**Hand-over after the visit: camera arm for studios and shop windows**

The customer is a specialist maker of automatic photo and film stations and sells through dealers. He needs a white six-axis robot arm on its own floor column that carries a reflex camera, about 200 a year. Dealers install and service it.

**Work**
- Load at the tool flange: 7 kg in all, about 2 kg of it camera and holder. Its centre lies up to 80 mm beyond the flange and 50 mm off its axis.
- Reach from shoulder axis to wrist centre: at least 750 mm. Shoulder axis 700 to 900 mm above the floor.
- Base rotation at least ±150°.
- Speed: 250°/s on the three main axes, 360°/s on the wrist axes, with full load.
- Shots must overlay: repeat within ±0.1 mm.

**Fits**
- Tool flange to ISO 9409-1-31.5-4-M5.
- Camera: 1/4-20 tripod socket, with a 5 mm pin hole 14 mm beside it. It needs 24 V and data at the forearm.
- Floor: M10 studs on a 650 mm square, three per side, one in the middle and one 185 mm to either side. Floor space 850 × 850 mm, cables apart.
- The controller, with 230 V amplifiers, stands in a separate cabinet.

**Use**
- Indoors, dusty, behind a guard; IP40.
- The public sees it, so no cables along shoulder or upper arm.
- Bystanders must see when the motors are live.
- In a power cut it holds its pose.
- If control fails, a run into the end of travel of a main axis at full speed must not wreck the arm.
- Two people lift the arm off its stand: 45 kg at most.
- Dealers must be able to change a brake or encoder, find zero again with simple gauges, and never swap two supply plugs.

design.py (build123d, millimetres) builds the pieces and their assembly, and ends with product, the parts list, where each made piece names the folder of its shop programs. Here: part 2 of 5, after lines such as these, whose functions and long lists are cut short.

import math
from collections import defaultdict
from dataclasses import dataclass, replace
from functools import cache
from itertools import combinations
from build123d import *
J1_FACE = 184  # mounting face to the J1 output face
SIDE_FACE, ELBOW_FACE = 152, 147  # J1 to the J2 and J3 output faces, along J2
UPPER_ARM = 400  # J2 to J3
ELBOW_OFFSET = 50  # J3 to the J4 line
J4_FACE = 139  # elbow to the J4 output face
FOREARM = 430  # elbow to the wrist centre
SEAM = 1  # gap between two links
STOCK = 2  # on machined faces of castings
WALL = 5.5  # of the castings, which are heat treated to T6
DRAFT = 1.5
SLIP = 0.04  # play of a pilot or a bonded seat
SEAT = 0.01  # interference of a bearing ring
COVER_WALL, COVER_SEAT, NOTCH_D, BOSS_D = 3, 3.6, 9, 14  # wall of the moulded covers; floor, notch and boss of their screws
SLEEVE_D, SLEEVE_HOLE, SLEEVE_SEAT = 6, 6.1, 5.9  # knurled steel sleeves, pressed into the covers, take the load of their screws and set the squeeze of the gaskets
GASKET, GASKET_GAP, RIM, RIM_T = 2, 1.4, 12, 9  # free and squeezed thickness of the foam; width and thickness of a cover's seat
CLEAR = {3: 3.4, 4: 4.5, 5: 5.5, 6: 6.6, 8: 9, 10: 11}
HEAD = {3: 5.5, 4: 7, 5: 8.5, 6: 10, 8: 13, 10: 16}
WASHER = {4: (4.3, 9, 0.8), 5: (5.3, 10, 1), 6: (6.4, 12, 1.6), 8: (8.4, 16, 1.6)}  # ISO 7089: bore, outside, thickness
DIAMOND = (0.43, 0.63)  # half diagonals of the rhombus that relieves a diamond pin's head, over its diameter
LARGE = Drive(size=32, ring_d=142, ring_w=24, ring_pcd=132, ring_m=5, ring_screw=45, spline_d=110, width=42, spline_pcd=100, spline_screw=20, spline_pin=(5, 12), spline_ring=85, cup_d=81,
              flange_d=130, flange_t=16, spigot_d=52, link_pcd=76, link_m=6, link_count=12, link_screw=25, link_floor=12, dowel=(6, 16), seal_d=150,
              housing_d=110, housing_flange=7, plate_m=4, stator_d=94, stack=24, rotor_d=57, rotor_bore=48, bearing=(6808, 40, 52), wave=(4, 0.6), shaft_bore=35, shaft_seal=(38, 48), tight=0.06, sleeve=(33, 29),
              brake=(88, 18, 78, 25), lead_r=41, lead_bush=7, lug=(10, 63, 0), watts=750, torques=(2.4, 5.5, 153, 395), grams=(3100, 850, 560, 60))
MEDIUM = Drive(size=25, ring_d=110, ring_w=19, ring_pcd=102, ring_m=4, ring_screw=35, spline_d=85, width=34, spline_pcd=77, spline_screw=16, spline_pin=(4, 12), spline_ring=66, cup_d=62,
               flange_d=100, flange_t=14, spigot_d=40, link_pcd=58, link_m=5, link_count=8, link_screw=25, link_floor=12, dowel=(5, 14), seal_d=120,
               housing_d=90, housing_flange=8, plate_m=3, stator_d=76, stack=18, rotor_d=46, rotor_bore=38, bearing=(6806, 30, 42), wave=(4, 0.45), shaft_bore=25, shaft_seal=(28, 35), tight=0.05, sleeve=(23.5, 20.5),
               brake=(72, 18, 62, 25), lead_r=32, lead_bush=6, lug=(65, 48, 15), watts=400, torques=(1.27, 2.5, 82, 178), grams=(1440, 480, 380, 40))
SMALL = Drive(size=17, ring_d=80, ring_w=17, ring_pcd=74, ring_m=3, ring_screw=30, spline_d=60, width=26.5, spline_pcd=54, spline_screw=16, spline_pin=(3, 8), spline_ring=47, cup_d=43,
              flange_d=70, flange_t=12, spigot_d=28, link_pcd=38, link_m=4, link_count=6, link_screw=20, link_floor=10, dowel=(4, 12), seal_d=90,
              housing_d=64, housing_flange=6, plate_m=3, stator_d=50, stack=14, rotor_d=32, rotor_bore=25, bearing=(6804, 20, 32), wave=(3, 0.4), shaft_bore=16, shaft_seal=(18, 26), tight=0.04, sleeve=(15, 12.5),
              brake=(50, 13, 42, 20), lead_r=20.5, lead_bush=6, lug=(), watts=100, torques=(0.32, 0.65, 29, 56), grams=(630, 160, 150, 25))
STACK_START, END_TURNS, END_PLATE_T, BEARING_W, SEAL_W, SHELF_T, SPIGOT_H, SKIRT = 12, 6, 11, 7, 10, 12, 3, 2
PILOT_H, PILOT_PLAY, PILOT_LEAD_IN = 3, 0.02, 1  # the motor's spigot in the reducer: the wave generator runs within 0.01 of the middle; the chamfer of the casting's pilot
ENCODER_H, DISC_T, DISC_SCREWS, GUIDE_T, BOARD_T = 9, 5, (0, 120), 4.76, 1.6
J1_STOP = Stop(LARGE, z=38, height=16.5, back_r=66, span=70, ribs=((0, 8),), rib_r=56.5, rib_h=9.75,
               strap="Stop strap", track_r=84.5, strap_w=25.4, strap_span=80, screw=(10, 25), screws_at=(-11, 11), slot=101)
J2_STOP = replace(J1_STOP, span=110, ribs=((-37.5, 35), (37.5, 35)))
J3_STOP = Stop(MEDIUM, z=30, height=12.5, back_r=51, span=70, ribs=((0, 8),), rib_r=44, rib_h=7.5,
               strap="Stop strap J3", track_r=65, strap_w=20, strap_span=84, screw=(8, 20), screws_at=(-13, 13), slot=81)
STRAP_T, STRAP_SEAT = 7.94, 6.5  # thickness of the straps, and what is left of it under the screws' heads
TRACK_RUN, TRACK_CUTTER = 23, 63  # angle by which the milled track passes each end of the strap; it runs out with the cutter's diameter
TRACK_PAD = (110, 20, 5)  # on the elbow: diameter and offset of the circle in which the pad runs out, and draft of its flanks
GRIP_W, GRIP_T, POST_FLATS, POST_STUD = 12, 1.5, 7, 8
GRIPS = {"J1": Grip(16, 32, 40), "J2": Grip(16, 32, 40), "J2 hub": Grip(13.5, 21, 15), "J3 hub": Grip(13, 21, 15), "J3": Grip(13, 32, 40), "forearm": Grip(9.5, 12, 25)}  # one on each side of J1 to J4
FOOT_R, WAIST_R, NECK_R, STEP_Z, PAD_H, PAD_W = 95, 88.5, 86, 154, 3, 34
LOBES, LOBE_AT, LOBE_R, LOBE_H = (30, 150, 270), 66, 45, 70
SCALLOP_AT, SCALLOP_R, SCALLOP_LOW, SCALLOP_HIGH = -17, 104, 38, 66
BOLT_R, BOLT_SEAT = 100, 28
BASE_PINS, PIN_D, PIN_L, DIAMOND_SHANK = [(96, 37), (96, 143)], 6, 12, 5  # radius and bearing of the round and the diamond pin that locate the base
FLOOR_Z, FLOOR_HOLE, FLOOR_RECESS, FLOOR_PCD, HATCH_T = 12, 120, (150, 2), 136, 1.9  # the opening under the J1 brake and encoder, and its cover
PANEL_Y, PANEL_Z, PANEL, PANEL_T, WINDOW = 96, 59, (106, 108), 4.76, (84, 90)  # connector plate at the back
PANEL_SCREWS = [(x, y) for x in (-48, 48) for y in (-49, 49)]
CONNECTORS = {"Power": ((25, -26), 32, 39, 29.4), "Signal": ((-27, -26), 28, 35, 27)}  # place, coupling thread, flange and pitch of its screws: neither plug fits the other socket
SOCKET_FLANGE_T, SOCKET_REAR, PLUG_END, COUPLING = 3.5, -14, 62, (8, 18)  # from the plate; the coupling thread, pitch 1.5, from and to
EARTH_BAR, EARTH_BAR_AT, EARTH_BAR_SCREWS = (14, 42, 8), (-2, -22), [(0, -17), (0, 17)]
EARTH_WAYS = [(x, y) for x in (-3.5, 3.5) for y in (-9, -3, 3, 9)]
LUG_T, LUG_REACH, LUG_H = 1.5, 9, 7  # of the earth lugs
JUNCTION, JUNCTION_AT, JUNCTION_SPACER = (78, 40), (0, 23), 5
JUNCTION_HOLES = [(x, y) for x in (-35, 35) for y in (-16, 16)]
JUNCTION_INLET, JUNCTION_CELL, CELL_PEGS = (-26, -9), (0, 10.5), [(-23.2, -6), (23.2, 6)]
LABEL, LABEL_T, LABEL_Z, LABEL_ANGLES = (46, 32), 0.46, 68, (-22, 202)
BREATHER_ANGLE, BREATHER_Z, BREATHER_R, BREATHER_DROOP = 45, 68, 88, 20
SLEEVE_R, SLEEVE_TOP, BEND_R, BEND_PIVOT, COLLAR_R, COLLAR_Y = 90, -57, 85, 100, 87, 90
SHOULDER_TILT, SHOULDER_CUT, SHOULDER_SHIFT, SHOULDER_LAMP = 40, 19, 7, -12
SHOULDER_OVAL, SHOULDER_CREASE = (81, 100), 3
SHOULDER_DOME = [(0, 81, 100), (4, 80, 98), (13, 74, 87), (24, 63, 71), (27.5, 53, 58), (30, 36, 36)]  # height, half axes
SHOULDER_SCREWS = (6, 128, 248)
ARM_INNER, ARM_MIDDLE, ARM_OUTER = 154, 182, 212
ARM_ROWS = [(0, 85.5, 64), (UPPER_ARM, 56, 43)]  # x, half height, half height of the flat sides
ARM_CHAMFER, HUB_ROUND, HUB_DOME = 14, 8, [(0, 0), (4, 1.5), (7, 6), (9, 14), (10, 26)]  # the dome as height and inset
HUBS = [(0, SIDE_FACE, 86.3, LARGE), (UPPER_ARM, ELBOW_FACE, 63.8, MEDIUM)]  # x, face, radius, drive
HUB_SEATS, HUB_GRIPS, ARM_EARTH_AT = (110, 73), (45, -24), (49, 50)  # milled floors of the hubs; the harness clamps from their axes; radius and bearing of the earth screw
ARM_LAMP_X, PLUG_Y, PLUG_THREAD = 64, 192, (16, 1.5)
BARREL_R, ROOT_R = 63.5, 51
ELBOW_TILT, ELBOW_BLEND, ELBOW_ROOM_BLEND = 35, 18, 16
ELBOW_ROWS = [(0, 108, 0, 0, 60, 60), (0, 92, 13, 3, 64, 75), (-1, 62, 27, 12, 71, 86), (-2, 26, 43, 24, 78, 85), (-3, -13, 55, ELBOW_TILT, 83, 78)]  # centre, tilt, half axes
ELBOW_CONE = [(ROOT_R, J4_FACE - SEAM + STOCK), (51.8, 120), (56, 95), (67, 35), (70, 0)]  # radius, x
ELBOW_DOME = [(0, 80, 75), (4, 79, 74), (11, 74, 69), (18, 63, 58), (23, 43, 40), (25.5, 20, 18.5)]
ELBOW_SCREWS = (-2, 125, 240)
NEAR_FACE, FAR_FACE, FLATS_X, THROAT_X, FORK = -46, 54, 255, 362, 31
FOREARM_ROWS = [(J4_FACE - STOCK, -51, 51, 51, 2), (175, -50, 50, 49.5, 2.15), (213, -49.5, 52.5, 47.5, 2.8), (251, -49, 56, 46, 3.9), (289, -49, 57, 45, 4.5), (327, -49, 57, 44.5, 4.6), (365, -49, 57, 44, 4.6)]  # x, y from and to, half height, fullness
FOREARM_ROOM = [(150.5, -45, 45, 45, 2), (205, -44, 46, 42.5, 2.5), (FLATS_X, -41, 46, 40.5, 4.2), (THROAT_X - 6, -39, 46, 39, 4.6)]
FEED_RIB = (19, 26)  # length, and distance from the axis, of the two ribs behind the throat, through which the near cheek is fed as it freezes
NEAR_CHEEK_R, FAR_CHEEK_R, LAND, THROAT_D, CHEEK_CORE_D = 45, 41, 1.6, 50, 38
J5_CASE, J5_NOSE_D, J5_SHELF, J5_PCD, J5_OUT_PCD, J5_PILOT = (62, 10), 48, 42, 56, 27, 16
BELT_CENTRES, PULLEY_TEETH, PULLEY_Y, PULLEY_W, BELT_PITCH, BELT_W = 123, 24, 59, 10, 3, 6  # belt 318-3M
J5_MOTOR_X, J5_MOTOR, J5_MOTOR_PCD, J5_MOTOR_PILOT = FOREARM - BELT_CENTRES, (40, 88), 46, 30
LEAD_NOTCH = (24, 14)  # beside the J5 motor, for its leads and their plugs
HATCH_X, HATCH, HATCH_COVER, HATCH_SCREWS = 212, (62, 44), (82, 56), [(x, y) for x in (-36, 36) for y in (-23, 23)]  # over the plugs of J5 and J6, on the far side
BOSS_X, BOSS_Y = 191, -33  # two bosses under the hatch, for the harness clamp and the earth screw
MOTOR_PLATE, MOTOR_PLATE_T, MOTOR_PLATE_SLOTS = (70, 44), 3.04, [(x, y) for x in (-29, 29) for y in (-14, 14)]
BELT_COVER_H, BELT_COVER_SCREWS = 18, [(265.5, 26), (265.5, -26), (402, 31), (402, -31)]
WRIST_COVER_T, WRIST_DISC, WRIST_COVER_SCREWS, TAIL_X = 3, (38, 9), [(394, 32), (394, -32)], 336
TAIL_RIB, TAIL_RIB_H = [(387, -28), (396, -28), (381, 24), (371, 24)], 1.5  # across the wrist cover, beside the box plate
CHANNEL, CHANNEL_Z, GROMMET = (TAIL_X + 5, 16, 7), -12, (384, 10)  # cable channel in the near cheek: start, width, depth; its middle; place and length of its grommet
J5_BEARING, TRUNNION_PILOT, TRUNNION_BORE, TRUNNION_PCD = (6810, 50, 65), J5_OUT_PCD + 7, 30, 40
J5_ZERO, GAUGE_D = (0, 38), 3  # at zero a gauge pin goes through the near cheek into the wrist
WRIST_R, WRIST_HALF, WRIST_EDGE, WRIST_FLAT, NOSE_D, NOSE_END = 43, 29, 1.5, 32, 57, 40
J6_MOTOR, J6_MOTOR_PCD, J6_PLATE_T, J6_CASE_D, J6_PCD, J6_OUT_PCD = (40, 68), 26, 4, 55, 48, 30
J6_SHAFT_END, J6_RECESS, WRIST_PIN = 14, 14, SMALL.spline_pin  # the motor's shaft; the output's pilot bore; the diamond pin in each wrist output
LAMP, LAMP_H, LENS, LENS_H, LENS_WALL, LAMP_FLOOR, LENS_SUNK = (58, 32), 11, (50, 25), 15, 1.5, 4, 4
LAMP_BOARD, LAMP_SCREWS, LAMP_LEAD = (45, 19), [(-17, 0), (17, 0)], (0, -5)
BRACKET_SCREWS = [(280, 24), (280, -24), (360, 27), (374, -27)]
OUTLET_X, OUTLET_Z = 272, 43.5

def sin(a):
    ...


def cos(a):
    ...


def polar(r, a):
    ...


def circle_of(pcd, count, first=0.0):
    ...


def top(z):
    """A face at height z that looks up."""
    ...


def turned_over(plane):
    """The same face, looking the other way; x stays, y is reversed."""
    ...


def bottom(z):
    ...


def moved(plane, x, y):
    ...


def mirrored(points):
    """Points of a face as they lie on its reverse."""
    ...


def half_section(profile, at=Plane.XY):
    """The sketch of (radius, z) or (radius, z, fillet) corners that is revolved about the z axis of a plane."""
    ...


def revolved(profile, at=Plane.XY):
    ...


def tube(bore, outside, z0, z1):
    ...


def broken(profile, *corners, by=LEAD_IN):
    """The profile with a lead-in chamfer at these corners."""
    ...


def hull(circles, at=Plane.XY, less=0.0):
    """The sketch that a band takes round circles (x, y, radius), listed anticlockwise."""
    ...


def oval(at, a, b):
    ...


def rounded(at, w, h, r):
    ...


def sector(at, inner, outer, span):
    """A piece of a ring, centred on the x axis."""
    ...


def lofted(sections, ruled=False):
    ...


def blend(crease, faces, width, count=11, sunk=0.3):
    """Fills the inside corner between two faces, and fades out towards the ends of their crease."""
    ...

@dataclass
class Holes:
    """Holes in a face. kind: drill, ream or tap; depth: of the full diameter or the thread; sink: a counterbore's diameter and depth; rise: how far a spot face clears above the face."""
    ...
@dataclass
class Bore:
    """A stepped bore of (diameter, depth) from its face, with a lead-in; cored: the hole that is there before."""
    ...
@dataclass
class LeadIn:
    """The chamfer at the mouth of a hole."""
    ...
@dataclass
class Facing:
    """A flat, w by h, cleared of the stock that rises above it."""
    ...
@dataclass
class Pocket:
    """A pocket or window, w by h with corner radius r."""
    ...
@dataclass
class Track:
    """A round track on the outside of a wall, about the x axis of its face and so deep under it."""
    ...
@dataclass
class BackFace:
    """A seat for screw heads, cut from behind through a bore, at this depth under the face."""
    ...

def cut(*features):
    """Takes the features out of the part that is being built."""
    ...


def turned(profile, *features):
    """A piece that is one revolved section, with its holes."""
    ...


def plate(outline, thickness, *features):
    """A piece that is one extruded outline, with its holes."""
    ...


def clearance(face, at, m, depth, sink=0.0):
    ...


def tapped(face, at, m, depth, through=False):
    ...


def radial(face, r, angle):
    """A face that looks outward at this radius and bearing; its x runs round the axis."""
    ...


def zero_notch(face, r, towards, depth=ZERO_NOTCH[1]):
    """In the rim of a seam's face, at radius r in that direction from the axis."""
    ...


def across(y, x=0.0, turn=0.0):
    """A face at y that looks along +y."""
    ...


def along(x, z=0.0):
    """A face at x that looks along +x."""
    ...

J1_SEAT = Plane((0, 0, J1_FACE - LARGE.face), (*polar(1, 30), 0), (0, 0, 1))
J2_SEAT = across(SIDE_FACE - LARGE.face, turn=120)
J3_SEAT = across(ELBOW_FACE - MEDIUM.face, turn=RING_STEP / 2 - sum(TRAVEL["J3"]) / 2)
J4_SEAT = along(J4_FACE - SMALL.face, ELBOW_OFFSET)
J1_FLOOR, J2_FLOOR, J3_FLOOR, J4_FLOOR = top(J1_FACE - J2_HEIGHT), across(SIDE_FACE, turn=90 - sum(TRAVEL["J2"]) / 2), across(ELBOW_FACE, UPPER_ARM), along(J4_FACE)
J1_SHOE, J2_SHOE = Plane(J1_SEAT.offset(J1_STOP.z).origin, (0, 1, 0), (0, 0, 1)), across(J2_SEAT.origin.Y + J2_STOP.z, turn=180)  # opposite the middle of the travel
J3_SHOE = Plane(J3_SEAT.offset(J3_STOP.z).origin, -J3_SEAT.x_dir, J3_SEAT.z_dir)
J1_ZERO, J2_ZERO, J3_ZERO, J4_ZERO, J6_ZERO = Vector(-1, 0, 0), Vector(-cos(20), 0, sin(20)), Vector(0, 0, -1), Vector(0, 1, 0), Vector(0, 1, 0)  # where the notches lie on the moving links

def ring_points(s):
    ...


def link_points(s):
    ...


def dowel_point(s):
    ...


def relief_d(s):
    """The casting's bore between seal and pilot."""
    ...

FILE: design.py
def strap_holes(stop):
    m = stop.screw[0]
    return [Holes(radial(Plane.XY, stop.track_r + STRAP_T, a), [(0, 0)], CLEAR[m], STRAP_T + 0.5, sink=(HEAD[m] + 2, STRAP_T - STRAP_SEAT), rise=0.5) for a in stop.screws_at]


def make_stop_strap(stop):
    return plate(sector(top(-stop.strap_w / 2), stop.track_r, stop.track_r + STRAP_T, stop.strap_span), stop.strap_w, *strap_holes(stop))


def shoe_way(stop, shoe):
    """The strap's track, left bare, and the slot for its screws."""
    m, outside, inside = stop.screw[0], stop.track_r + 0.5, math.sqrt(relief_d(stop.drive) ** 2 - stop.slot ** 2) / 2 - 0.5
    return [Track(shoe.offset(stop.strap_w / 2 + 0.5), stop.track_r, stop.strap_span + 2 * TRACK_RUN, stop.strap_w + 1), Pocket(radial(shoe, outside, 0), stop.slot, CLEAR[m], m / 2, outside - inside)]


def make_grip(grip):
    """z = 0 lies on its post, and the bundle runs along x. Cushion and ratchet are drawn solid."""
    _, y, z = grip.middle
    with BuildPart() as clamp:
        with BuildSketch(Plane.YZ):
            Rectangle(y, GRIP_T, align=Align.MIN)
            with Locations((y, z)):
                Circle(z)
                Rectangle(z + 1.5, 3, align=(Align.MIN, Align.CENTER))
                Circle(grip.bore / 2, mode=Mode.SUBTRACT)
        extrude(amount=GRIP_W / 2, both=True)
        Cylinder(GRIP_W / 2, GRIP_T, align=(Align.CENTER, Align.CENTER, Align.MIN))
        cut(clearance(top(GRIP_T), [(0, 0)], 4, GRIP_T))
    return clamp.part


def post_thread(length):
    return tapped(top(length), [(0, 0)], 4, POST_STUD + 1)


def make_clamp_post(length):
    with BuildPart() as post:
        with BuildSketch():
            RegularPolygon(POST_FLATS / 2, 6, major_radius=False, rotation=30)
        extrude(amount=length)
        revolve(half_section(broken(tube(0, 4, -POST_STUD, 0), 1)), Axis.Z)
        cut(post_thread(length))
    return post.part


def shelf_rear(s):
    return -s.housing_flange - SHELF_T


def drive_core(s, seat, beyond=STOCK + 1):
    """The cored way through a drive's shelf and out of the mouth."""
    z, neck, r = STOCK - s.housing_flange, s.housing_d / 2 + 2, s.ring_d / 2 - STOCK
    return revolved([(0, shelf_rear(s) - 3), (neck, shelf_rear(s) - 3), (neck, z), (r, z, 3), (r, s.face - SEAM + beyond), (0, s.face - SEAM + beyond)], seat)


def drive_seat(s, seat, across_mouth):
    """Mouth, seal seat, pilot and tapped shelf that take a drive."""
    mouth, deep = seat.offset(s.face - SEAM), s.face - SEAM + s.housing_flange
    pilot = deep - s.housing_flange - 4
    return [Facing(mouth, across_mouth, across_mouth),
            Bore(mouth, [(s.seal_d, SEAL_W), (relief_d(s), pilot), (s.ring_d + SLIP, deep)], s.housing_d + 4), LeadIn(mouth.offset(-pilot), s.ring_d + SLIP, PILOT_LEAD_IN),
            tapped(seat.offset(-s.housing_flange), ring_points(s), s.ring_m, SHELF_T, True)]


def link_floor(s, floor, across_face):
    """Face, pilot bore, screw holes and dowel hole by which a link sits on an output flange."""
    face = turned_over(floor)
    return [Facing(face, across_face, across_face), Bore(face, [(s.spigot_d, s.link_floor + 1.5)], s.spigot_d - 3 * STOCK, True),
            clearance(face, link_points(s), s.link_m, s.link_floor + 1.5), Holes(face, dowel_point(s), s.dowel[0] + 0.02, s.link_floor + 1.5, "ream")]


def head_seat(s):
    return s.link_pcd + WASHER[s.link_m][1] + 1


# ================================================================ base
PANEL_FACE = Plane((0, PANEL_Y, PANEL_Z), (-1, 0, 0), (0, 1, 0))
BREATHER_FACE = Plane((*polar(BREATHER_R, BREATHER_ANGLE), BREATHER_Z), (0, 0, 1), (*polar(1, BREATHER_ANGLE), 0))
BASE_BOLTS, PIN_POINTS = [polar(BOLT_R, a) for a in LOBES], [polar(*pin) for pin in BASE_PINS]
FLOOR_SCREWS = circle_of(FLOOR_PCD, 6)
TRILOBE = [circle for a in LOBES for circle in ((*polar(LOBE_AT, a), LOBE_R), (0, 0, FOOT_R - 2))]


def waist_at(z):
    return FOOT_R + (WAIST_R - FOOT_R) * (z - PAD_H) / (STEP_Z - PAD_H)


@cache
def base_skin():
    mouth = J1_FACE - SEAM + STOCK
    with BuildPart() as base:
        revolve(half_section([(0, PAD_H), (FOOT_R, PAD_H), (WAIST_R, STEP_Z, 2), (NECK_R + 0.5, STEP_Z + 2.5), (NECK_R - 0.1, mouth), (0, mouth)]), Axis.Z)
        extrude(hull(TRILOBE, top(PAD_H)), LOBE_H - PAD_H, taper=DRAFT)
        with BuildPart(mode=Mode.PRIVATE) as scallop:
            with BuildSketch(Plane.XZ):
                with BuildLine():
                    wall = Line((SCALLOP_R, STEP_Z + 3), (SCALLOP_R + 2, SCALLOP_HIGH))
                    TangentArc(wall @ 1, (SCALLOP_R + 29, SCALLOP_LOW), tangent=wall % 1)
                    Polyline((SCALLOP_R + 29, SCALLOP_LOW), (SCALLOP_R + 29, STEP_Z + 3), wall @ 0)
                make_face()
            revolve(axis=Axis.Z, revolution_arc=90)
        add([Rot(0, 0, a) * Pos(SCALLOP_AT, 0) * Rot(0, 0, -45) * scallop.part for a in LOBES], mode=Mode.SUBTRACT)
        with BuildSketch(bottom(PAD_H)):  # three feet
            with PolarLocations(BOLT_R, 3, -LOBES[0]):
                Rectangle(30, PAD_W)
            add(Rot(0, 0, -2 * LOBES[0]) * hull(TRILOBE, less=0.3), mode=Mode.INTERSECT)
        extrude(amount=PAD_H + STOCK, taper=3)
        with BuildSketch(top(PAD_H)):  # pad of the connector plate
            with Locations((0, PANEL_Y - 15)):
                RectangleRounded(PANEL[0] + 8, 30 + 2 * (STOCK + 1.6), 3)
        extrude(amount=PANEL_Z + PANEL[1] / 2 + 1 - PAD_H, taper=1.1)
    return base.part


@cache
def base_room():
    shelf = J1_SEAT.origin.Z + shelf_rear(LARGE)
    with BuildPart() as room:
        revolve(half_section([(0, PAD_H - 1), (FLOOR_HOLE / 2, PAD_H - 1), (FLOOR_HOLE / 2, FLOOR_Z), (83, FLOOR_Z, 5), (81, shelf, 5), (0, shelf)]), Axis.Z)
        add(drive_core(LARGE, J1_SEAT))
    return room.part


def base_cuts():
    return [Facing(bottom(0), 2 * BOLT_R + 30, 2 * BOLT_R + 30), *drive_seat(LARGE, J1_SEAT, 2 * NECK_R + 4), *shoe_way(J1_STOP, J1_SHOE),
            Bore(bottom(PAD_H), [FLOOR_RECESS], FLOOR_HOLE, lead_in=0), tapped(bottom(PAD_H + FLOOR_RECESS[1]), FLOOR_SCREWS, 3, FLOOR_Z - PAD_H - FLOOR_RECESS[1], True),
            Holes(bottom(0), mirrored(PIN_POINTS), PIN_D + 0.02, PIN_L / 2 + 1, "ream", False), zero_notch(top(J1_FACE - SEAM), NECK_R, J1_ZERO.rotate(Axis.Z, -90)),
            Holes(top(BOLT_SEAT), BASE_BOLTS, CLEAR[8], BOLT_SEAT, sink=(16, 1), rise=SCALLOP_HIGH - BOLT_SEAT - 10),
            Facing(PANEL_FACE, PANEL[0] + 10, 2 * PANEL_Z, 4), Pocket(PANEL_FACE, *WINDOW, 7, 28), tapped(PANEL_FACE, PANEL_SCREWS, 4, 10),
            Holes(BREATHER_FACE.offset(1), [(0, 0)], 8, 10, "tap", sink=(12, 1), rise=4)]


def casting(skin, room, cuts):
    with BuildPart() as link:
        add(skin)
        add(room, mode=Mode.SUBTRACT)
        cut(*cuts)
    return link.part


def make_base():
    return casting(base_skin(), base_room(), base_cuts())


def make_bottom_cover():
    return turned(tube(0, FLOOR_RECESS[0] - 1, 0, HATCH_T), clearance(top(HATCH_T), FLOOR_SCREWS, 3, HATCH_T))


def shifted(points, by):
    return [(x + by[0], y + by[1]) for x, y in points]


def socket_screws(name):
    half = CONNECTORS[name][3] / 2
    return [(x, y) for x in (-half, half) for y in (-half, half)]


def panel_holes():
    face, small = top(PANEL_T), shifted(JUNCTION_HOLES, JUNCTION_AT) + shifted(EARTH_BAR_SCREWS, EARTH_BAR_AT)
    small += [point for name, (at, *_) in CONNECTORS.items() for point in shifted(socket_screws(name), at)]
    return [clearance(face, PANEL_SCREWS, 4, PANEL_T), tapped(face, small, 3, PANEL_T, True)]


def make_connector_plate():
    return plate(rounded(Plane.XY, *PANEL, 5), PANEL_T, *panel_holes(), *[Holes(top(PANEL_T), [at], d - 2.5, PANEL_T) for at, d, *_ in CONNECTORS.values()])


def make_panel_gasket():
    return plate(rounded(Plane.XY, *PANEL, 5), GASKET, sleeved(GASKET, PANEL_SCREWS), Pocket(top(GASKET), *WINDOW, 7, GASKET))


def make_junction_board():
    return plate(rounded(Plane.XY, *JUNCTION, 0), BOARD_T, Holes(top(BOARD_T), JUNCTION_HOLES, 3.2, BOARD_T), Holes(top(BOARD_T), mirrored(shifted(CELL_PEGS, JUNCTION_CELL)), 2.6, BOARD_T))


def make_socket(name):
    """Round connector, panel half, on a square flange; its contacts are left off."""
    _, d, flange, _ = CONNECTORS[name]
    r, (floor, mouth) = d / 2, COUPLING
    with BuildPart() as socket:
        extrude(rounded(Plane.XY, flange, flange, 4), SOCKET_FLANGE_T)
        revolve(half_section([(0, SOCKET_REAR), (r - 1.5, SOCKET_REAR), (r - 1.5, 0), (r, 0), (r, mouth), (r - 2.5, mouth), (r - 2.5, floor), (0, floor)]), Axis.Z)
        cut(clearance(top(SOCKET_FLANGE_T), socket_screws(name), 3, SOCKET_FLANGE_T))
    return socket.part


def make_plug(name):
    """Round connector, cable half."""
    r, (rim, floor) = CONNECTORS[name][1] / 2, COUPLING
    return turned([(r, rim), (r + 3, rim), (r + 3, 26), (r, 26), (r, 48), (10, 54), (10, PLUG_END), (0, PLUG_END), (0, floor), (r, floor)])


def make_earth_bar():
    """A brass terminal with a spring clamp for each wire; the clamps are left off."""
    width, length, high = EARTH_BAR
    return plate(rounded(Plane.XY, width, length, 1), high, clearance(top(high), EARTH_BAR_SCREWS, 3, high), Holes(top(high), EARTH_WAYS, 2.6, 5, through=False))


def make_diamond_pin(d, length, shank_d=None):
    """Its head is relieved along x, so that it sets only the turn of a piece about a round pin or a pilot."""
    shank, r, shoulder, (narrow, wide) = (shank_d or d) / 2, d / 2, length / 2, (share * d for share in DIAMOND)
    with BuildPart() as pin:
        revolve(half_section(broken([(0, 0), (shank, 0), (shank, shoulder), (r, shoulder), (r, length), (0, length)], 1, 4)), Axis.Z)
        with BuildSketch(top(shoulder)):
            Rectangle(2 * d, 2 * d)
            Polygon((0, wide), (-narrow, 0), (0, -wide), (narrow, 0), align=None, mode=Mode.SUBTRACT)
        extrude(amount=length - shoulder, mode=Mode.SUBTRACT)
    return pin.part


def make_earth_lug():
    with BuildPart() as lug:
        with BuildSketch():
            add(hull([(0, 0, 4), (0, -LUG_REACH, 2)]))
            Circle(2.15, mode=Mode.SUBTRACT)
        extrude(amount=LUG_T)
        add(revolved(tube(0, 3.8, 0, LUG_H), moved(Plane.XY, 0, -LUG_REACH)))
    return lug.part


def label_radius():
    return waist_at(LABEL_Z) + 0.1


def make_rating_plate():
    """Rolled to the base; its print is left off."""
    r = label_radius()
    sweep = math.degrees(LABEL[0] / (r + LABEL_T / 2))
    with BuildPart() as label:
        with BuildSketch(Plane.XZ):
            with Locations((r + LABEL_T / 2, 0)):
                Rectangle(LABEL_T, LABEL[1])
        revolve(axis=Axis.Z, revolution_arc=sweep)
    return label.part


def make_breather():
    with BuildPart() as breather:
        revolve(half_section([(0, -6), (4, -6), (4, 0), (5.5, 0), (5.5, 6), (0, 6)]), Axis.Z)
        add(revolved([(0, 0), (4.2, 0), (4.2, 23), (3.2, 23), (3.2, 27), (5, 27), (5, 32), (0, 32)], top(3).rotated((0, -BREATHER_DROOP, 0))))
    return breather.part


# ================================================================ covers on the mitres and hubs
def sleeved(z, points, d=SLEEVE_HOLE):
    """Holes for the sleeves, through a cover's floor or a gasket."""
    return Holes(top(z), points, d, z)


def oval_screws(half_axes, angles):
    return [((half_axes[0] - RIM / 2 - 0.5) * cos(a), (half_axes[1] - RIM / 2 - 0.5) * sin(a)) for a in angles]


def drafted(face, points, d, length):
    """Round bosses or notches that widen as they rise from the face."""
    grown = d / 2 + length * math.tan(math.radians(DRAFT))
    return [revolved([(0, 0), (d / 2, 0), (grown, length), (0, length)], moved(face, x, y)) for x, y in points]


def dome(levels, crease=None):
    """A solid lofted through (height, half axes)."""
    rings = [oval(top(h), a, b) for h, a, b in levels]
    with BuildPart() as body:
        for sections in (rings[:crease + 1], rings[crease:]) if crease else (rings,):
            loft(sections)
    return body.part


def dome_body(levels, screws, crease=None):
    """The outside of a cover, its screws in notches."""
    with BuildPart() as body:
        add(dome(levels, crease))
        add(drafted(top(COVER_SEAT), screws, NOTCH_D, levels[-1][0]), mode=Mode.SUBTRACT)
        cut(sleeved(COVER_SEAT, screws, SLEEVE_SEAT))
    return body.part


def dome_room(levels, screws, crease=None):
    """The room under a cover: one wall inside it, and round the screw bosses."""
    inner = []
    for k, (h, a, b) in enumerate(levels):
        (h0, a0, b0), (h1, a1, b1) = levels[max(k - 1, 0)], levels[min(k + 1, len(levels) - 1)]
        lean = 0 if k == 0 else 90 if k == len(levels) - 1 else math.degrees(math.atan2((a0 + b0 - a1 - b1) / 2, h1 - h0))
        inner.append((h - COVER_WALL * sin(lean), a - COVER_WALL * cos(lean), b - COVER_WALL * cos(lean)))
    with BuildPart() as room:
        add(dome(inner, crease))
        add(drafted(top(-1), screws, BOSS_D, levels[-1][0]), mode=Mode.SUBTRACT)
    return room.part


def shell(body, room):
    with BuildPart() as cover:
        add(body)
        add(room, mode=Mode.SUBTRACT)
    return cover.part


def oval_gasket(half_axes, screws):
    a, b = half_axes
    with BuildPart() as gasket:
        extrude(oval(Plane.XY, a - 0.5, b - 0.5), GASKET)
        extrude(oval(Plane.XY, a - RIM, b - RIM), GASKET, mode=Mode.SUBTRACT)
        cut(sleeved(GASKET, screws))
    return gasket.part


def mitre_cuts(face, half_axes, screws):
    return [Facing(face, 2 * half_axes[0] + 30, 2 * half_axes[1] + 30), tapped(face, screws, 4, RIM_T + 2, True)]


def mitre_neck(face, half_axes):
    a, b = half_axes
    return lofted([oval(face.offset(h), a - RIM, b - RIM) for h in (-RIM_T - 4, STOCK + 1)])


# ================================================================ shoulder
SHOULDER_MITRE = moved(Plane((0, 0, 0), (1, 0, 0), (0, -sin(SHOULDER_TILT), cos(SHOULDER_TILT))).offset(SHOULDER_CUT), 0, SHOULDER_SHIFT)
SHOULDER_CROWN = moved(top(SHOULDER_DOME[-1][0] + 0.5), 0, SHOULDER_LAMP)
SHOULDER_COVER_SCREWS = oval_screws(SHOULDER_OVAL, SHOULDER_SCREWS)


def bend(r=BEND_R):
    """The quarter turn from J1 to J2: ovals that fan about the inner corner, the same on both sides of 45 degrees."""
    sections = []
    for a in (0, 9, 18, 26, 33, 39, 45):
        swell = (cos(a) ** 10 + sin(a) ** 10) ** -0.1
        centre = (0, BEND_PIVOT * (1 - swell * cos(a)), BEND_PIVOT * (swell * sin(a) - 1))
        sections.append(oval(Plane(centre, (1, 0, 0), (0, sin(a), cos(a))), r, r * swell))
    with BuildPart() as turn:
        loft(sections)
        mirror(about=Plane((0, 0, 0), (1, 0, 0), (0, 1, 1)))
    return turn.part


def over_sleeve():
    """What lies above the sleeve's edge, which sweeps down to the collar."""
    with BuildPart() as above:
        with BuildSketch(Plane.YZ):
            with BuildLine():
                edge = Line((-2 * SLEEVE_R, SLEEVE_TOP + 2), (-15, SLEEVE_TOP + 2))
                sweep = TangentArc(edge @ 1, (SLEEVE_R + 5, -SLEEVE_R), tangent=(1, 0))
                Polyline(sweep @ 1, (SLEEVE_R + 5, 1), (-2 * SLEEVE_R, 1), edge @ 0)
            make_face()
        extrude(amount=2 * SLEEVE_R, both=True)
    return above.part


@cache
def shoulder_form():
    """The shoulder before its mitre is cut."""
    low, mouth = J1_FLOOR.origin.Z - STOCK, SIDE_FACE - SEAM + STOCK
    with BuildPart() as form:
        revolve(half_section([(0, low), (NECK_R, low), (SLEEVE_R, -105, 300), (SLEEVE_R, 0), (0, 0)]), Axis.Z)
        add(over_sleeve(), mode=Mode.SUBTRACT)
        chamfer(form.edges().filter_by(lambda e: e.bounding_box().min.Z > -SLEEVE_R and (e @ 0.5).X ** 2 + (e @ 0.5).Y ** 2 > (SLEEVE_R - 1) ** 2), 4)
        add(bend())
        revolve(half_section([(0, COLLAR_Y - 4), (BEND_R - 3, COLLAR_Y - 4), (COLLAR_R + 0.5, COLLAR_Y + 1, 3), (NECK_R, mouth), (0, mouth)], across(0)), Axis.Y)
    return form.part


@cache
def shoulder_skin():
    with BuildPart() as skin:
        add(shoulder_form())
        split(bisect_by=SHOULDER_MITRE.offset(STOCK), keep=Keep.BOTTOM)
    return skin.part


@cache
def shoulder_room():
    floor, waist, r, wide = J1_FLOOR.origin.Z + LARGE.link_floor + 1.5, -115, BEND_R - WALL, SLEEVE_R - WALL - 1
    with BuildPart() as room:
        revolve(half_section([(0, floor), (NECK_R - WALL + 0.5, floor, 6), (wide, waist), (wide, SLEEVE_TOP), (0, SLEEVE_TOP)]), Axis.Z)
        add(Pos(0, -WALL, -WALL) * over_sleeve(), mode=Mode.SUBTRACT)  # the core follows the sleeve's edge, so that the wall stays even
        fillet(room.edges().filter_by(lambda e: e.bounding_box().min.Z > waist + 1 and math.hypot((e @ 0.5).X, (e @ 0.5).Y) > r), 3)
        revolve(half_section([(0, waist), (r, waist), (r, r, r - 1), (0, r)]), Axis.Z)
        add(revolved(tube(0, 2 * r - 1, 0, COLLAR_Y), across(0)))
        add(revolved(tube(0, 2 * NECK_R, shelf_rear(LARGE), LARGE.face), J2_SEAT), mode=Mode.SUBTRACT)
        split(bisect_by=SHOULDER_MITRE.offset(-RIM_T), keep=Keep.BOTTOM)
        add([mitre_neck(SHOULDER_MITRE, SHOULDER_OVAL), drive_core(LARGE, J2_SEAT), revolved(tube(0, LARGE.spigot_d - 3 * STOCK, -STOCK - 1, 20), J1_FLOOR)])
    return room.part


def shoulder_cuts():
    return [*link_floor(LARGE, J1_FLOOR, 2 * NECK_R + 4), BackFace(turned_over(J1_FLOOR), head_seat(LARGE), LARGE.link_floor, LARGE.spigot_d),
            *drive_seat(LARGE, J2_SEAT, 2 * NECK_R + 4), *shoe_way(J2_STOP, J2_SHOE), *mitre_cuts(SHOULDER_MITRE, SHOULDER_OVAL, SHOULDER_COVER_SCREWS),
            zero_notch(turned_over(J1_FLOOR), NECK_R, J1_ZERO), zero_notch(across(SIDE_FACE - SEAM), NECK_R, J2_ZERO.rotate(Axis.Y, -90))]


def make_shoulder():
    return casting(shoulder_skin(), shoulder_room(), shoulder_cuts())


def shoulder_cover_body():
    crown = SHOULDER_CROWN
    with BuildPart() as body:
        add(dome_body(SHOULDER_DOME, SHOULDER_COVER_SCREWS, SHOULDER_CREASE))
        extrude(rounded(crown, *LAMP, 4), -2)
        cut(Holes(crown, LAMP_SCREWS, 4, 4), Holes(crown, LAMP_SCREWS, CLEAR[3], 8), Holes(crown, [LAMP_LEAD], 6, 4))
    return body.part

def shoulder_cover_room():
    with BuildPart() as room:
        add(dome_room(SHOULDER_DOME, SHOULDER_COVER_SCREWS, SHOULDER_CREASE))
        add(drafted(SHOULDER_CROWN.offset(-7.5), LAMP_SCREWS, 8, 7), mode=Mode.SUBTRACT)  # bosses for the lamp's inserts
    return room.part


def make_shoulder_cover():
    return shell(shoulder_cover_body(), shoulder_cover_room())


def make_shoulder_gasket():
    return oval_gasket(SHOULDER_OVAL, SHOULDER_COVER_SCREWS)


# ================================================================ upper arm
ARM_SLOPE = math.degrees(math.atan((ARM_ROWS[0][1] - ARM_ROWS[1][1]) / UPPER_ARM))
ARM_LAMP_FACE = Plane((ARM_LAMP_X, ARM_MIDDLE, ARM_ROWS[0][1] - ARM_LAMP_X * math.tan(math.radians(ARM_SLOPE)) - STOCK), (cos(ARM_SLOPE), 0, -sin(ARM_SLOPE)), (sin(ARM_SLOPE), 0, cos(ARM_SLOPE)))
HUB_POSTS = [(x, -GRIPS[name].reach) for x, name in zip(HUB_GRIPS, ("J2 hub", "J3 hub"))]
PLUG_FACE = Plane((UPPER_ARM + HUBS[1][2], PLUG_Y, 0), (0, 0, 1), (1, 0, 0))


def beam(wall):
    """The chamfered beam between the hubs, or the room in it."""
    sections = []
    for x, high, flat in ARM_ROWS:
        y0, y1, high, flat = ARM_INNER + wall, ARM_OUTER - 1 - wall, high - wall, flat - wall / 3
        half = [(y0, flat), (y0 + ARM_CHAMFER - wall / 2, high - 0.5), (ARM_MIDDLE, high), (y1 - ARM_CHAMFER + wall / 2, high - 0.5), (y1, flat)]
        with BuildSketch(Plane.YZ.offset(x)) as section:
            Polygon(*mirrored(half), *half[::-1], align=None)
            fillet(section.vertices().filter_by(lambda v: abs(v.X - ARM_MIDDLE) > 1), 5)
        sections.append(section.sketch)
    return lofted(sections, ruled=True)


def hub_cover_r(r):
    return r - HUB_ROUND - 1


def hub_screws(r):
    return oval_screws([hub_cover_r(r)] * 2, (45, 135, 225, 315))


@cache
def arm_skin():
    with BuildPart() as arm:
        add(beam(0))
        for x, face, r, _ in HUBS:
            add(revolved([(0, face - STOCK), (r - 0.8, face - STOCK), (r, ARM_MIDDLE), (r - 0.8, ARM_OUTER + STOCK, HUB_ROUND + 3), (0, ARM_OUTER + STOCK)], across(0, x)))
    return arm.part


@cache
def arm_room():
    with BuildPart() as room:
        add(beam(WALL - 0.5))
        for x, face, r, s in HUBS:
            add(revolved(tube(0, 2 * r - 2 * WALL - 8, face, ARM_OUTER), across(0, x)), mode=Mode.SUBTRACT)
        for x, face, r, s in HUBS:
            floor, hole, neck, inside = face + s.link_floor + 1.5, s.spigot_d / 2 - 1.5 * STOCK, hub_cover_r(r) - RIM, r - WALL - 0.5
            add(revolved([(0, face - STOCK - 1), (hole - 0.5, face - STOCK - 1), (hole, floor), (inside - 0.5, floor, 3), (inside, ARM_MIDDLE), (inside - 0.6, ARM_OUTER - RIM_T, 3),
                          (neck + 0.4, ARM_OUTER - RIM_T), (neck, ARM_OUTER + STOCK + 1), (0, ARM_OUTER + STOCK + 1)], across(0, x)))
        extrude(rounded(ARM_LAMP_FACE.offset(-6), LAMP[0] - 8, LAMP[1] - 8, 4), 6, taper=-30, mode=Mode.SUBTRACT)  # pad under the lamp
    return room.part


def plug_hole():
    return Holes(PLUG_FACE, [(0, 0)], PLUG_THREAD[0], 7, "tap", pitch=PLUG_THREAD[1])


def arm_cuts():
    cuts = []
    studs = [HUB_POSTS[0], polar(*ARM_EARTH_AT)], [HUB_POSTS[1]]
    for (x, face, r, s), floor, zero, seat, points in zip(HUBS, (J2_FLOOR, J3_FLOOR), (J2_ZERO, J3_ZERO), HUB_SEATS, studs):
        cuts += [*link_floor(s, floor, 2 * r + 2), Facing(across(ARM_OUTER, x), 2 * r, 2 * r), tapped(across(ARM_OUTER, x), hub_screws(r), 4, RIM_T, True),
                 Bore(across(face + s.link_floor + 2, x), [(seat, 2)], s.spigot_d, lead_in=0), zero_notch(turned_over(floor), r - 0.3, zero),
                 tapped(turned_over(across(face, x)), mirrored(points), 4, s.link_floor, True)]
    return [*cuts, Pocket(ARM_LAMP_FACE.offset(4), LAMP[0] + 1, LAMP[1] + 8, 3.5, 4), tapped(ARM_LAMP_FACE, LAMP_SCREWS, 3, 7, True), Holes(ARM_LAMP_FACE, [LAMP_LEAD], 6, 7), plug_hole()]


def make_upper_arm():
    return casting(arm_skin(), arm_room(), arm_cuts())


def hub_dome(r):
    """On the far side of the upper arm."""
    return [(h, hub_cover_r(r) - less, hub_cover_r(r) - less) for h, less in HUB_DOME]


def make_hub_cover(r):
    return shell(dome_body(hub_dome(r), hub_screws(r)), dome_room(hub_dome(r), hub_screws(r)))


def make_hub_gasket(r):
    return turned(tube(2 * (hub_cover_r(r) - RIM), 2 * hub_cover_r(r) - 1, 0, GASKET), sleeved(GASKET, hub_screws(r)))


def make_blanking_plug():
    with BuildPart() as plug:
        revolve(half_section([(0, -6), (PLUG_THREAD[0] / 2, -6), (PLUG_THREAD[0] / 2, 0), (10, 0), (10, 2.5, 1), (0, 2.5)]), Axis.Z)
        with BuildSketch(top(2.5)):
            RegularPolygon(4, 6, major_radius=False)
        extrude(amount=-5, mode=Mode.SUBTRACT)
    return plug.part


# ================================================================ elbow
def elbow_plane(row):
    x, y, z, tilt = row[:4]
    return Plane((x, y, z), (cos(tilt), -sin(tilt), 0), (-sin(tilt), -cos(tilt), 0))


ELBOW_MITRE = elbow_plane(ELBOW_ROWS[-1])
ELBOW_OVAL = ELBOW_DOME[0][1:]
ELBOW_COVER_SCREWS = oval_screws(ELBOW_OVAL, ELBOW_SCREWS)


def elbow_body(wall):
    """From the J3 barrel up to the mitre, or the room in it."""
    planes = [elbow_plane(row) for row in ELBOW_ROWS[:-1]] + [ELBOW_MITRE.offset(STOCK)]
    return lofted([oval(plane, row[4] - wall, row[5] - wall) for plane, row in zip(planes, ELBOW_ROWS)])


def track_pad():
    """It thickens the barrel round the slot of the stop."""
    (d, offset, draft), r, half = TRACK_PAD, J3_STOP.track_r + STOCK, J3_STOP.strap_w / 2
    root = half + r * sin(draft)
    with BuildPart() as pad:
        add(revolved([(0, -root), (r, -half), (r, half), (0, root)], J3_SHOE))
        add(revolved(tube(0, d, -2 * half, 2 * half), moved(J3_SHOE, offset, 0)), mode=Mode.INTERSECT)
    return pad.part


@cache
def elbow_skin():
    mouth, body = ELBOW_FACE - SEAM + STOCK, elbow_body(0)
    root = revolved([(0, ELBOW_CONE[0][1]), ELBOW_CONE[0], *[(r, x, 150) for r, x in ELBOW_CONE[1:-1]], ELBOW_CONE[-1], (0, 0)], along(0, ELBOW_OFFSET))
    with BuildPart() as elbow:
        add(root)
        split(bisect_by=ELBOW_MITRE.offset(-1), keep=Keep.BOTTOM)
        add(body)
        crease = Wire(elbow.edges(Select.NEW).filter_by(lambda e: (e @ 0.5).Y > 0 or (e @ 0.5).Z > ELBOW_OFFSET + 40))
        add(blend(crease, [solid.faces().sort_by(SortBy.AREA)[-1] for solid in (body, root)], ELBOW_BLEND))
        revolve(half_section([(0, 78), (BARREL_R - 7, 78), (BARREL_R + 0.5, 96, 20), (BARREL_R, mouth), (0, mouth)], across(0)), Axis.Y)
        add(track_pad())
    return elbow.part


@cache
def elbow_room():
    """It follows the blend between cone and barrel, so that the wall stays even there."""
    shelf, body = J4_SEAT.origin.X + shelf_rear(SMALL), elbow_body(WALL)
    root = revolved([(0, shelf), (52, shelf, 4), (67 - WALL, 35), (69 - WALL, 0), (0, 0)], along(0, ELBOW_OFFSET))
    with BuildPart() as room:
        add(root)
        add(body)
        meeting = Wire(room.edges(Select.NEW).filter_by(lambda e: e.bounding_box().max.Y > 1))
        crease = Wire(meeting.split(across(0)).edges().filter_by(lambda e: (e @ 0.5).Y > 0))
        add(blend(crease, [solid.faces().sort_by(SortBy.AREA)[-1] for solid in (body, root)], ELBOW_ROOM_BLEND))
        split(bisect_by=J3_SEAT.offset(shelf_rear(MEDIUM)), keep=Keep.BOTTOM)
        split(bisect_by=ELBOW_MITRE.offset(-RIM_T), keep=Keep.BOTTOM)
        add([mitre_neck(ELBOW_MITRE, ELBOW_OVAL), drive_core(MEDIUM, J3_SEAT), drive_core(SMALL, J4_SEAT)])
    return room.part


def elbow_cuts():
    return [*drive_seat(MEDIUM, J3_SEAT, 2 * BARREL_R + 4), *shoe_way(J3_STOP, J3_SHOE), *drive_seat(SMALL, J4_SEAT, 2 * ROOT_R + 4), *mitre_cuts(ELBOW_MITRE, ELBOW_OVAL, ELBOW_COVER_SCREWS),
            zero_notch(across(ELBOW_FACE - SEAM), BARREL_R + 0.5, J3_ZERO), zero_notch(along(J4_FACE - SEAM, ELBOW_OFFSET), ROOT_R, J4_ZERO)]


def make_elbow():
    return casting(elbow_skin(), elbow_room(), elbow_cuts())


def make_elbow_cover():
    return shell(dome_body(ELBOW_DOME, ELBOW_COVER_SCREWS), dome_room(ELBOW_DOME, ELBOW_COVER_SCREWS))


def make_elbow_gasket():
    return oval_gasket(ELBOW_OVAL, ELBOW_COVER_SCREWS)


# ================================================================ forearm
NEAR = Plane((0, NEAR_FACE, 0), (1, 0, 0), (0, -1, 0))
FAR = across(FAR_FACE)
OUTLET_FACE = Plane((OUTLET_X, 0, OUTLET_Z), (1, 0, 0), (0, 0, 1))
HATCH_FACE, BOSS_FACE = moved(FAR, HATCH_X, 0), across(BOSS_Y, BOSS_X)
BOSSES = [(0, side * GRIPS["forearm"].reach) for side in (-1, 1)]
J5_POINTS = circle_of(J5_PCD, 8, 22.5)
BELT_COVER = [(FOREARM, 0, FAR_CHEEK_R - LAND), (FLATS_X + 14, 22, 11), (FLATS_X + 14, -22, 11)]


def forearm_section(x, y0, y1, half, fullness):
    """Round at the root, nearly square at the fork; both halves lean in from the parting at y = 0."""
    with BuildSketch(Plane.YZ.offset(x)) as section:
        with BuildLine():
            for y in (y0, y1):
                points = []
                for a in range(0, 181, 15):
                    reach = (abs(cos(a)) ** fullness + sin(a) ** fullness) ** (-1 / fullness) if a % 180 else 1
                    points.append((y * reach * sin(a), (half - abs(y) * reach * sin(a) * sin(DRAFT)) * reach * cos(a)))
                Spline(*points, tangents=[(y, -abs(y) * sin(DRAFT)), (-y, -abs(y) * sin(DRAFT))])
        make_face()
    return section.sketch


def cheek(r, back):
    return [(FOREARM, 0, r), (THROAT_X - 14, back - 14, 14), (THROAT_X - 14, 14 - back, 14)]


@cache
def forearm_skin():
    with BuildPart() as forearm:
        loft([forearm_section(*row) for row in FOREARM_ROWS])
        extrude(hull(cheek(NEAR_CHEEK_R, 41), NEAR.offset(NEAR_FACE)), STOCK - NEAR_FACE, taper=DRAFT)
        nose, *sides = cheek(FAR_CHEEK_R, 41)
        land = [(x, y, r + LAND) for x, y, r in BELT_COVER[1:]]  # under the whole of the belt cover's gasket
        extrude(hull([nose, sides[0], *land, sides[1]], across(0)), FAR_FACE + STOCK, taper=DRAFT)
        extrude(rounded(HATCH_FACE.offset(STOCK), HATCH_COVER[0] + 2, HATCH_COVER[1] + 2, 6), -FAR_FACE / 2, taper=-DRAFT)  # pad of the hatch
    return forearm.part


def fork_gap(reach):
    return Solid.make_box(FOREARM + reach - THROAT_X, 2 * FORK, 2 * reach, Plane((THROAT_X, -FORK, -reach)))


@cache
def forearm_room():
    with BuildPart() as room:
        loft([forearm_section(*row) for row in FOREARM_ROOM])
        add(revolved([(0, -6.5), (11, -6.5), (17, 0), (0, 0)], OUTLET_FACE), mode=Mode.SUBTRACT)  # pad under the outlet
        add([revolved([(0, -16), (6.5, -16), (5.5, STOCK), (0, STOCK)], moved(BOSS_FACE, *point)) for point in BOSSES], mode=Mode.SUBTRACT)
        with BuildSketch(across(0, THROAT_X)):
            with GridLocations(0, 2 * FEED_RIB[1] + ROOT_R, 1, 2):
                RectangleRounded(2 * FEED_RIB[0], ROOT_R, 3)
        extrude(amount=FAR_FACE, both=True, mode=Mode.SUBTRACT)
        extrude(rounded(HATCH_FACE.offset(STOCK - WALL), HATCH[0] - 2 * STOCK, HATCH[1] - 2 * STOCK, 6), -FAR_FACE / 2)
        add([revolved(tube(0, SMALL.spigot_d - 3 * STOCK, -STOCK - 1, 20), J4_FLOOR), revolved(tube(0, THROAT_D, -12, 5), along(THROAT_X)), fork_gap(NEAR_CHEEK_R + 2),
             revolved(tube(0, CHEEK_CORE_D, NEAR_FACE - STOCK - 1, FAR_FACE + STOCK + 1), across(0, FOREARM))])
    return room.part


def forearm_cuts():
    length, (start, width, depth) = FOREARM + NEAR_CHEEK_R + 2 - FLATS_X, CHANNEL
    near, far, motor = moved(NEAR, FOREARM, 0), moved(FAR, FOREARM, 0), moved(FAR, J5_MOTOR_X, 0)
    return [*link_floor(SMALL, J4_FLOOR, 2 * ROOT_R + 4), BackFace(turned_over(J4_FLOOR), head_seat(SMALL), SMALL.link_floor, SMALL.spigot_d),
            Facing(moved(FAR, FLATS_X + length / 2, 0), length, 96, 4), Bore(far, [(J5_CASE[0] + SLIP, FAR_FACE - J5_SHELF), (J5_NOSE_D + 1, FAR_FACE - FORK)], CHEEK_CORE_D, True),
            tapped(far.offset(J5_SHELF - FAR_FACE), J5_POINTS, 3, 7.5), Pocket(motor, J5_MOTOR[0] + 8, J5_MOTOR[0] + 3, 5, 11),
            Pocket(moved(motor, -J5_MOTOR[0] / 2 - 7, 0), *LEAD_NOTCH, 5, 11), Facing(HATCH_FACE, HATCH_COVER[0] + 4, HATCH_COVER[1] + 6), Pocket(HATCH_FACE, *HATCH, 7, 20),
            tapped(HATCH_FACE, HATCH_SCREWS, 3, 7.5), Holes(BOSS_FACE.offset(STOCK), BOSSES, 4, POST_STUD + 1.5 + STOCK, "tap", False, sink=(12, STOCK)),
            tapped(motor, MOTOR_PLATE_SLOTS, 3, 10, True), tapped(FAR, BELT_COVER_SCREWS[:2], 4, 14, True), tapped(FAR, BELT_COVER_SCREWS[2:], 4, 9),
            Facing(moved(NEAR, FLATS_X + length / 2, 0), length, 96, 4), Bore(near, [(J5_BEARING[2], -NEAR_FACE - FORK)], CHEEK_CORE_D, True),
            Holes(near, [J5_ZERO], GAUGE_D, -NEAR_FACE - FORK, "ream"), zero_notch(turned_over(J4_FLOOR), ROOT_R, J4_ZERO),
            Pocket(moved(NEAR, (start + FOREARM - 15) / 2, CHANNEL_Z), FOREARM - 15 - start, width, 5, depth), Pocket(moved(NEAR, start + 7.5, CHANNEL_Z), 15, width, 5, 10),
            tapped(NEAR, WRIST_COVER_SCREWS, 3, 7), tapped(NEAR, BRACKET_SCREWS[:2], 4, 9, True), tapped(NEAR, BRACKET_SCREWS[2:], 4, 9),
            Holes(OUTLET_FACE.offset(2), [(0, 0)], PLUG_THREAD[0], 8.5, "tap", sink=(22, 2), pitch=PLUG_THREAD[1], rise=1)]


def make_forearm():
    return casting(forearm_skin(), forearm_room(), forearm_cuts())


def make_hatch_cover():
    return plate(rounded(Plane.XY, *HATCH_COVER, 5), HATCH_T, clearance(top(HATCH_T), HATCH_SCREWS, 3, HATCH_T))


def make_throat_plug():
    """Closes the way of the driver to the J4 screws; a soft barb takes up the scatter of the cast hole."""
    r = THROAT_D / 2
    return turned([(0, 0), (r - 2.5, 0), (r - 2.5, -11), (r - 0.8, -11), (r + 1.2, -7.5), (r + 0.6, -7), (r + 0.6, 0), (r + 3, 0), (r + 3, 1.5), (0, 1.5)])


def belt_cover_body():
    """On the far cheek."""
    with BuildPart() as body:
        extrude(hull(BELT_COVER), BELT_COVER_H, taper=4)
        fillet(body.faces().sort_by(Axis.Z)[-1].edges(), 5)
        add(drafted(top(COVER_SEAT), BELT_COVER_SCREWS[2:], NOTCH_D, BELT_COVER_H), mode=Mode.SUBTRACT)
        for x, y in BELT_COVER_SCREWS[:2]:  # these two notches open to the corners
            extrude(hull([(x, y, NOTCH_D / 2), (x - NOTCH_D, y + math.copysign(NOTCH_D, y), NOTCH_D / 2)], top(COVER_SEAT)), BELT_COVER_H, taper=-DRAFT, mode=Mode.SUBTRACT)
        cut(sleeved(COVER_SEAT, BELT_COVER_SCREWS, SLEEVE_SEAT))
    return body.part


def belt_cover_room():
    with BuildPart() as room:
        extrude(hull(BELT_COVER, less=COVER_WALL), BELT_COVER_H - COVER_WALL, taper=4)
        fillet(room.faces().sort_by(Axis.Z)[-1].edges(), 2)
        add(drafted(top(-1), BELT_COVER_SCREWS, BOSS_D, BELT_COVER_H), mode=Mode.SUBTRACT)
    return room.part


def make_belt_cover():
    return shell(belt_cover_body(), belt_cover_room())


def make_belt_gasket():
    with BuildPart() as gasket:
        with BuildSketch():
            add(hull(BELT_COVER, less=0.5))
            with BuildSketch(mode=Mode.SUBTRACT):
                add(hull(BELT_COVER, less=4))
                with Locations(*BELT_COVER_SCREWS):
                    Circle(BOSS_D / 2 - 1, mode=Mode.SUBTRACT)
                offset(amount=-1.5)  # rounds the window's corners
                offset(amount=1.5)
        extrude(amount=GASKET)
        cut(sleeved(GASKET, BELT_COVER_SCREWS))
    return gasket.part


def wrist_cover_body():
    """A round cap with a flat, ribbed tail over the cable channel."""
    r, h = WRIST_DISC
    with BuildPart() as body:
        extrude(hull([(FOREARM, 0, NEAR_CHEEK_R - 3), (TAIL_X + 8, 26, 8), (TAIL_X + 8, -26, 8)]), WRIST_COVER_T, taper=DRAFT)
        with BuildSketch(top(WRIST_COVER_T)) as rib:
            Polygon(*TAIL_RIB, align=None)
            fillet(rib.vertices(), 1)
        extrude(amount=TAIL_RIB_H, taper=10)
        add(revolved([(0, 1), (r + 2, 1), (r, h, 2.5), (0, h)], moved(Plane.XY, FOREARM, 0)))
        cut(clearance(top(WRIST_COVER_T), WRIST_COVER_SCREWS, 3, WRIST_COVER_T), clearance(top(WRIST_COVER_T), BRACKET_SCREWS[2:], 4, WRIST_COVER_T))
    return body.part


def wrist_cover_room():
    r, h = WRIST_DISC
    return revolved([(0, 0), (r - 1, 0), (r - 2.5, h - 2.5, 1), (0, h - 2.5)], moved(Plane.XY, FOREARM, 0))


def make_wrist_cover():
    return shell(wrist_cover_body(), wrist_cover_room())


# ================================================================ J5 drive; z = 0 is its output face, +z away from the wrist
J5_FRAME = across(WRIST_HALF, FOREARM)
J5_FLANGE = J5_SHELF - WRIST_HALF
J5_OUT_POINTS = circle_of(J5_OUT_PCD, 8, 22.5)
J5_PIN = [polar(J5_OUT_PCD / 2, 0)]
J5_OUT_HOLES = tapped(bottom(0), J5_OUT_POINTS, 3, 6.5)
J5_MOTOR_POINTS = circle_of(J5_MOTOR_PCD, 4, 45)
J5_MOTOR_HOLES = tapped(top(0), J5_MOTOR_POINTS, 3, 7)
PULLEY_R = PULLEY_TEETH * BELT_PITCH / (2 * math.pi) - 0.38  # over the teeth, for the HTD 3M profile
SHAFT_D, SHAFT_FLAT = 8, 3.5
PULLEY_SIDE = Plane((PULLEY_R, 0, PULLEY_W / 2), (0, 0, 1), (1, 0, 0))
PULLEY_SCREW = tapped(PULLEY_SIDE, [(0, 0)], 3, PULLEY_R - SHAFT_FLAT)


def shaft_flat(end, at=SHAFT_FLAT):
    """The flat on the last stretch of a shaft."""
    return Facing(Plane((at, 0, end - PULLEY_W / 2), (0, 0, 1), (1, 0, 0)), PULLEY_W, SHAFT_D, 1)


def pin_seat(face, points):
    return Holes(face, points, WRIST_PIN[0] - 0.02, WRIST_PIN[1] / 2, "ream", False)


def make_j5_case():
    back = J5_FLANGE + J5_CASE[1]
    return turned([(20, 2), (J5_NOSE_D / 2, 2), (J5_NOSE_D / 2, J5_FLANGE), (J5_CASE[0] / 2, J5_FLANGE), (J5_CASE[0] / 2, back), (23, back), (23, back + 6), (7, back + 6), (7, back + 4), (8.5, back + 3),
                   (7, back + 2), (7, back), (20, back), (20, 8), (22, 6), (20, 4)], clearance(top(back), J5_POINTS, 3, J5_CASE[1]))


def make_j5_output():
    pilot = (J5_PILOT - SLIP) / 2
    return turned([(0, -3), (pilot, -3), (pilot, 0), (19.95, 0), (19.95, 4), (21.95, 6), (19.95, 8), (19.95, 22), (19.3, 22), (19.3, 10), (0, 10)], J5_OUT_HOLES, pin_seat(bottom(0), J5_PIN))


def make_j5_input():
    back, end = J5_FLANGE + J5_CASE[1], PULLEY_Y + PULLEY_W + 0.5 - WRIST_HALF
    return turned([(0, 14), (19.25, 14), (19.25, 21), (6.96, 21), (6.96, back + 2), (8.46, back + 3), (6.96, back + 4), (6.96, back + 7), (SHAFT_D / 2, back + 7), (SHAFT_D / 2, end), (0, end)], shaft_flat(end))


def make_j5_motor():
    """Servo with brake and encoder, 40 mm flange; z = 0 is its face."""
    w, length = J5_MOTOR
    with BuildPart() as motor:
        with BuildSketch():
            Rectangle(w, w)
            chamfer(vertices(), 4)
        extrude(amount=18 - length)
        add(revolved([(0, -length), (w / 2 - 1, -length, 2), (w / 2 - 1, 0), (J5_MOTOR_PILOT / 2, 0), (J5_MOTOR_PILOT / 2, 2.5), (0, 2.5)]))
        add(revolved([(0, -50), (10, -50), (10, -8), (SHAFT_D / 2 + 0.03, -8), (SHAFT_D / 2 + 0.03, 3), (0, 3)]), mode=Mode.SUBTRACT)
        cut(J5_MOTOR_HOLES)
    return motor.part


def make_j5_rotor():
    end = PULLEY_Y + PULLEY_W + 0.5 - FAR_FACE
    return turned([(0, -49.95), (9.9, -49.95), (9.9, -8.05), (SHAFT_D / 2, -8.05), (SHAFT_D / 2, end), (0, end)], shaft_flat(end))


def make_j5_motor_plate():
    """Slotted, so that sliding the motor tensions the belt."""
    with BuildPart() as carrier:
        with BuildSketch():
            RectangleRounded(*MOTOR_PLATE, 4)
            Circle(J5_MOTOR_PILOT / 2 + 0.1, mode=Mode.SUBTRACT)
            with Locations(*J5_MOTOR_POINTS):
                Circle(CLEAR[3] / 2, mode=Mode.SUBTRACT)
            with Locations(*MOTOR_PLATE_SLOTS):
                SlotCenterToCenter(3, CLEAR[3], mode=Mode.SUBTRACT)
        extrude(amount=MOTOR_PLATE_T)
    return carrier.part


def make_pulley():
    with BuildPart() as pulley:
        revolve(half_section([(SHAFT_D / 2, 0), (13, 0), (13, 1), (PULLEY_R, 1.5), (PULLEY_R, PULLEY_W - 1.5), (13, PULLEY_W - 1), (13, PULLEY_W), (SHAFT_D / 2, PULLEY_W)]), Axis.Z)
        with BuildSketch(top(1.5)):
            with PolarLocations(PULLEY_R - 0.3, PULLEY_TEETH):
                Circle(0.9)
        extrude(amount=PULLEY_W - 3, mode=Mode.SUBTRACT)
        cut(PULLEY_SCREW)
    return pulley.part


def make_belt():
    """Its teeth are left off."""
    with BuildPart() as belt:
        with BuildSketch():
            SlotCenterToCenter(BELT_CENTRES, 2 * PULLEY_R + 2.4)
            SlotCenterToCenter(BELT_CENTRES, 2 * PULLEY_R, mode=Mode.SUBTRACT)
        extrude(amount=BELT_W)
    return belt.part


TRUNNION_L = FORK + 2 + BEARING_W - WRIST_HALF
TRUNNION_TOP, TRUNNION_SINK = TRUNNION_L + 1.5, 3.5
TRUNNION_POINTS = [polar(TRUNNION_PCD / 2, a) for a in (60, 120, 240, 300)]


def trunnion_profile(unground=0.0):
    """Carries the wrist in the near cheek, where its bearing floats; z = 0 is the shoulder that is screwed to the wrist."""
    r, pilot, head = J5_BEARING[1] / 2, (TRUNNION_PILOT - SLIP) / 2, TRUNNION_TOP
    seat = r + (SEAT + unground) / 2
    return broken([(TRUNNION_BORE / 2, -3), (pilot, -3), (pilot, 0), (seat, 0), (seat, TRUNNION_L), (r + 2, TRUNNION_L), (r + 2, head), (TRUNNION_BORE / 2, head)], 0, 1, 3, 7)


def trunnion_holes():
    return clearance(top(TRUNNION_TOP), TRUNNION_POINTS, 3, TRUNNION_TOP, TRUNNION_SINK)


def make_trunnion():
    return turned(trunnion_profile(), trunnion_holes())


def make_channel_grommet():
    """Grips the two J6 leads where their loop begins; its slits are left off."""
    _, width, depth = CHANNEL
    with BuildPart() as grommet:
        extrude(rounded(Plane.XY, GROMMET[1], width + 0.4, 0), -depth)
        cut(*[Holes(Plane((GROMMET[1] / 2, y, -depth / 2), z_dir=(1, 0, 0)), [(0, 0)], d, GROMMET[1]) for y, d in ((-3, MOTOR_LINE["J6"]), (3, ENCODER_LINE))])
    return grommet.part


# ================================================================ wrist and J6
J6_POINTS = circle_of(J6_PCD, 6)
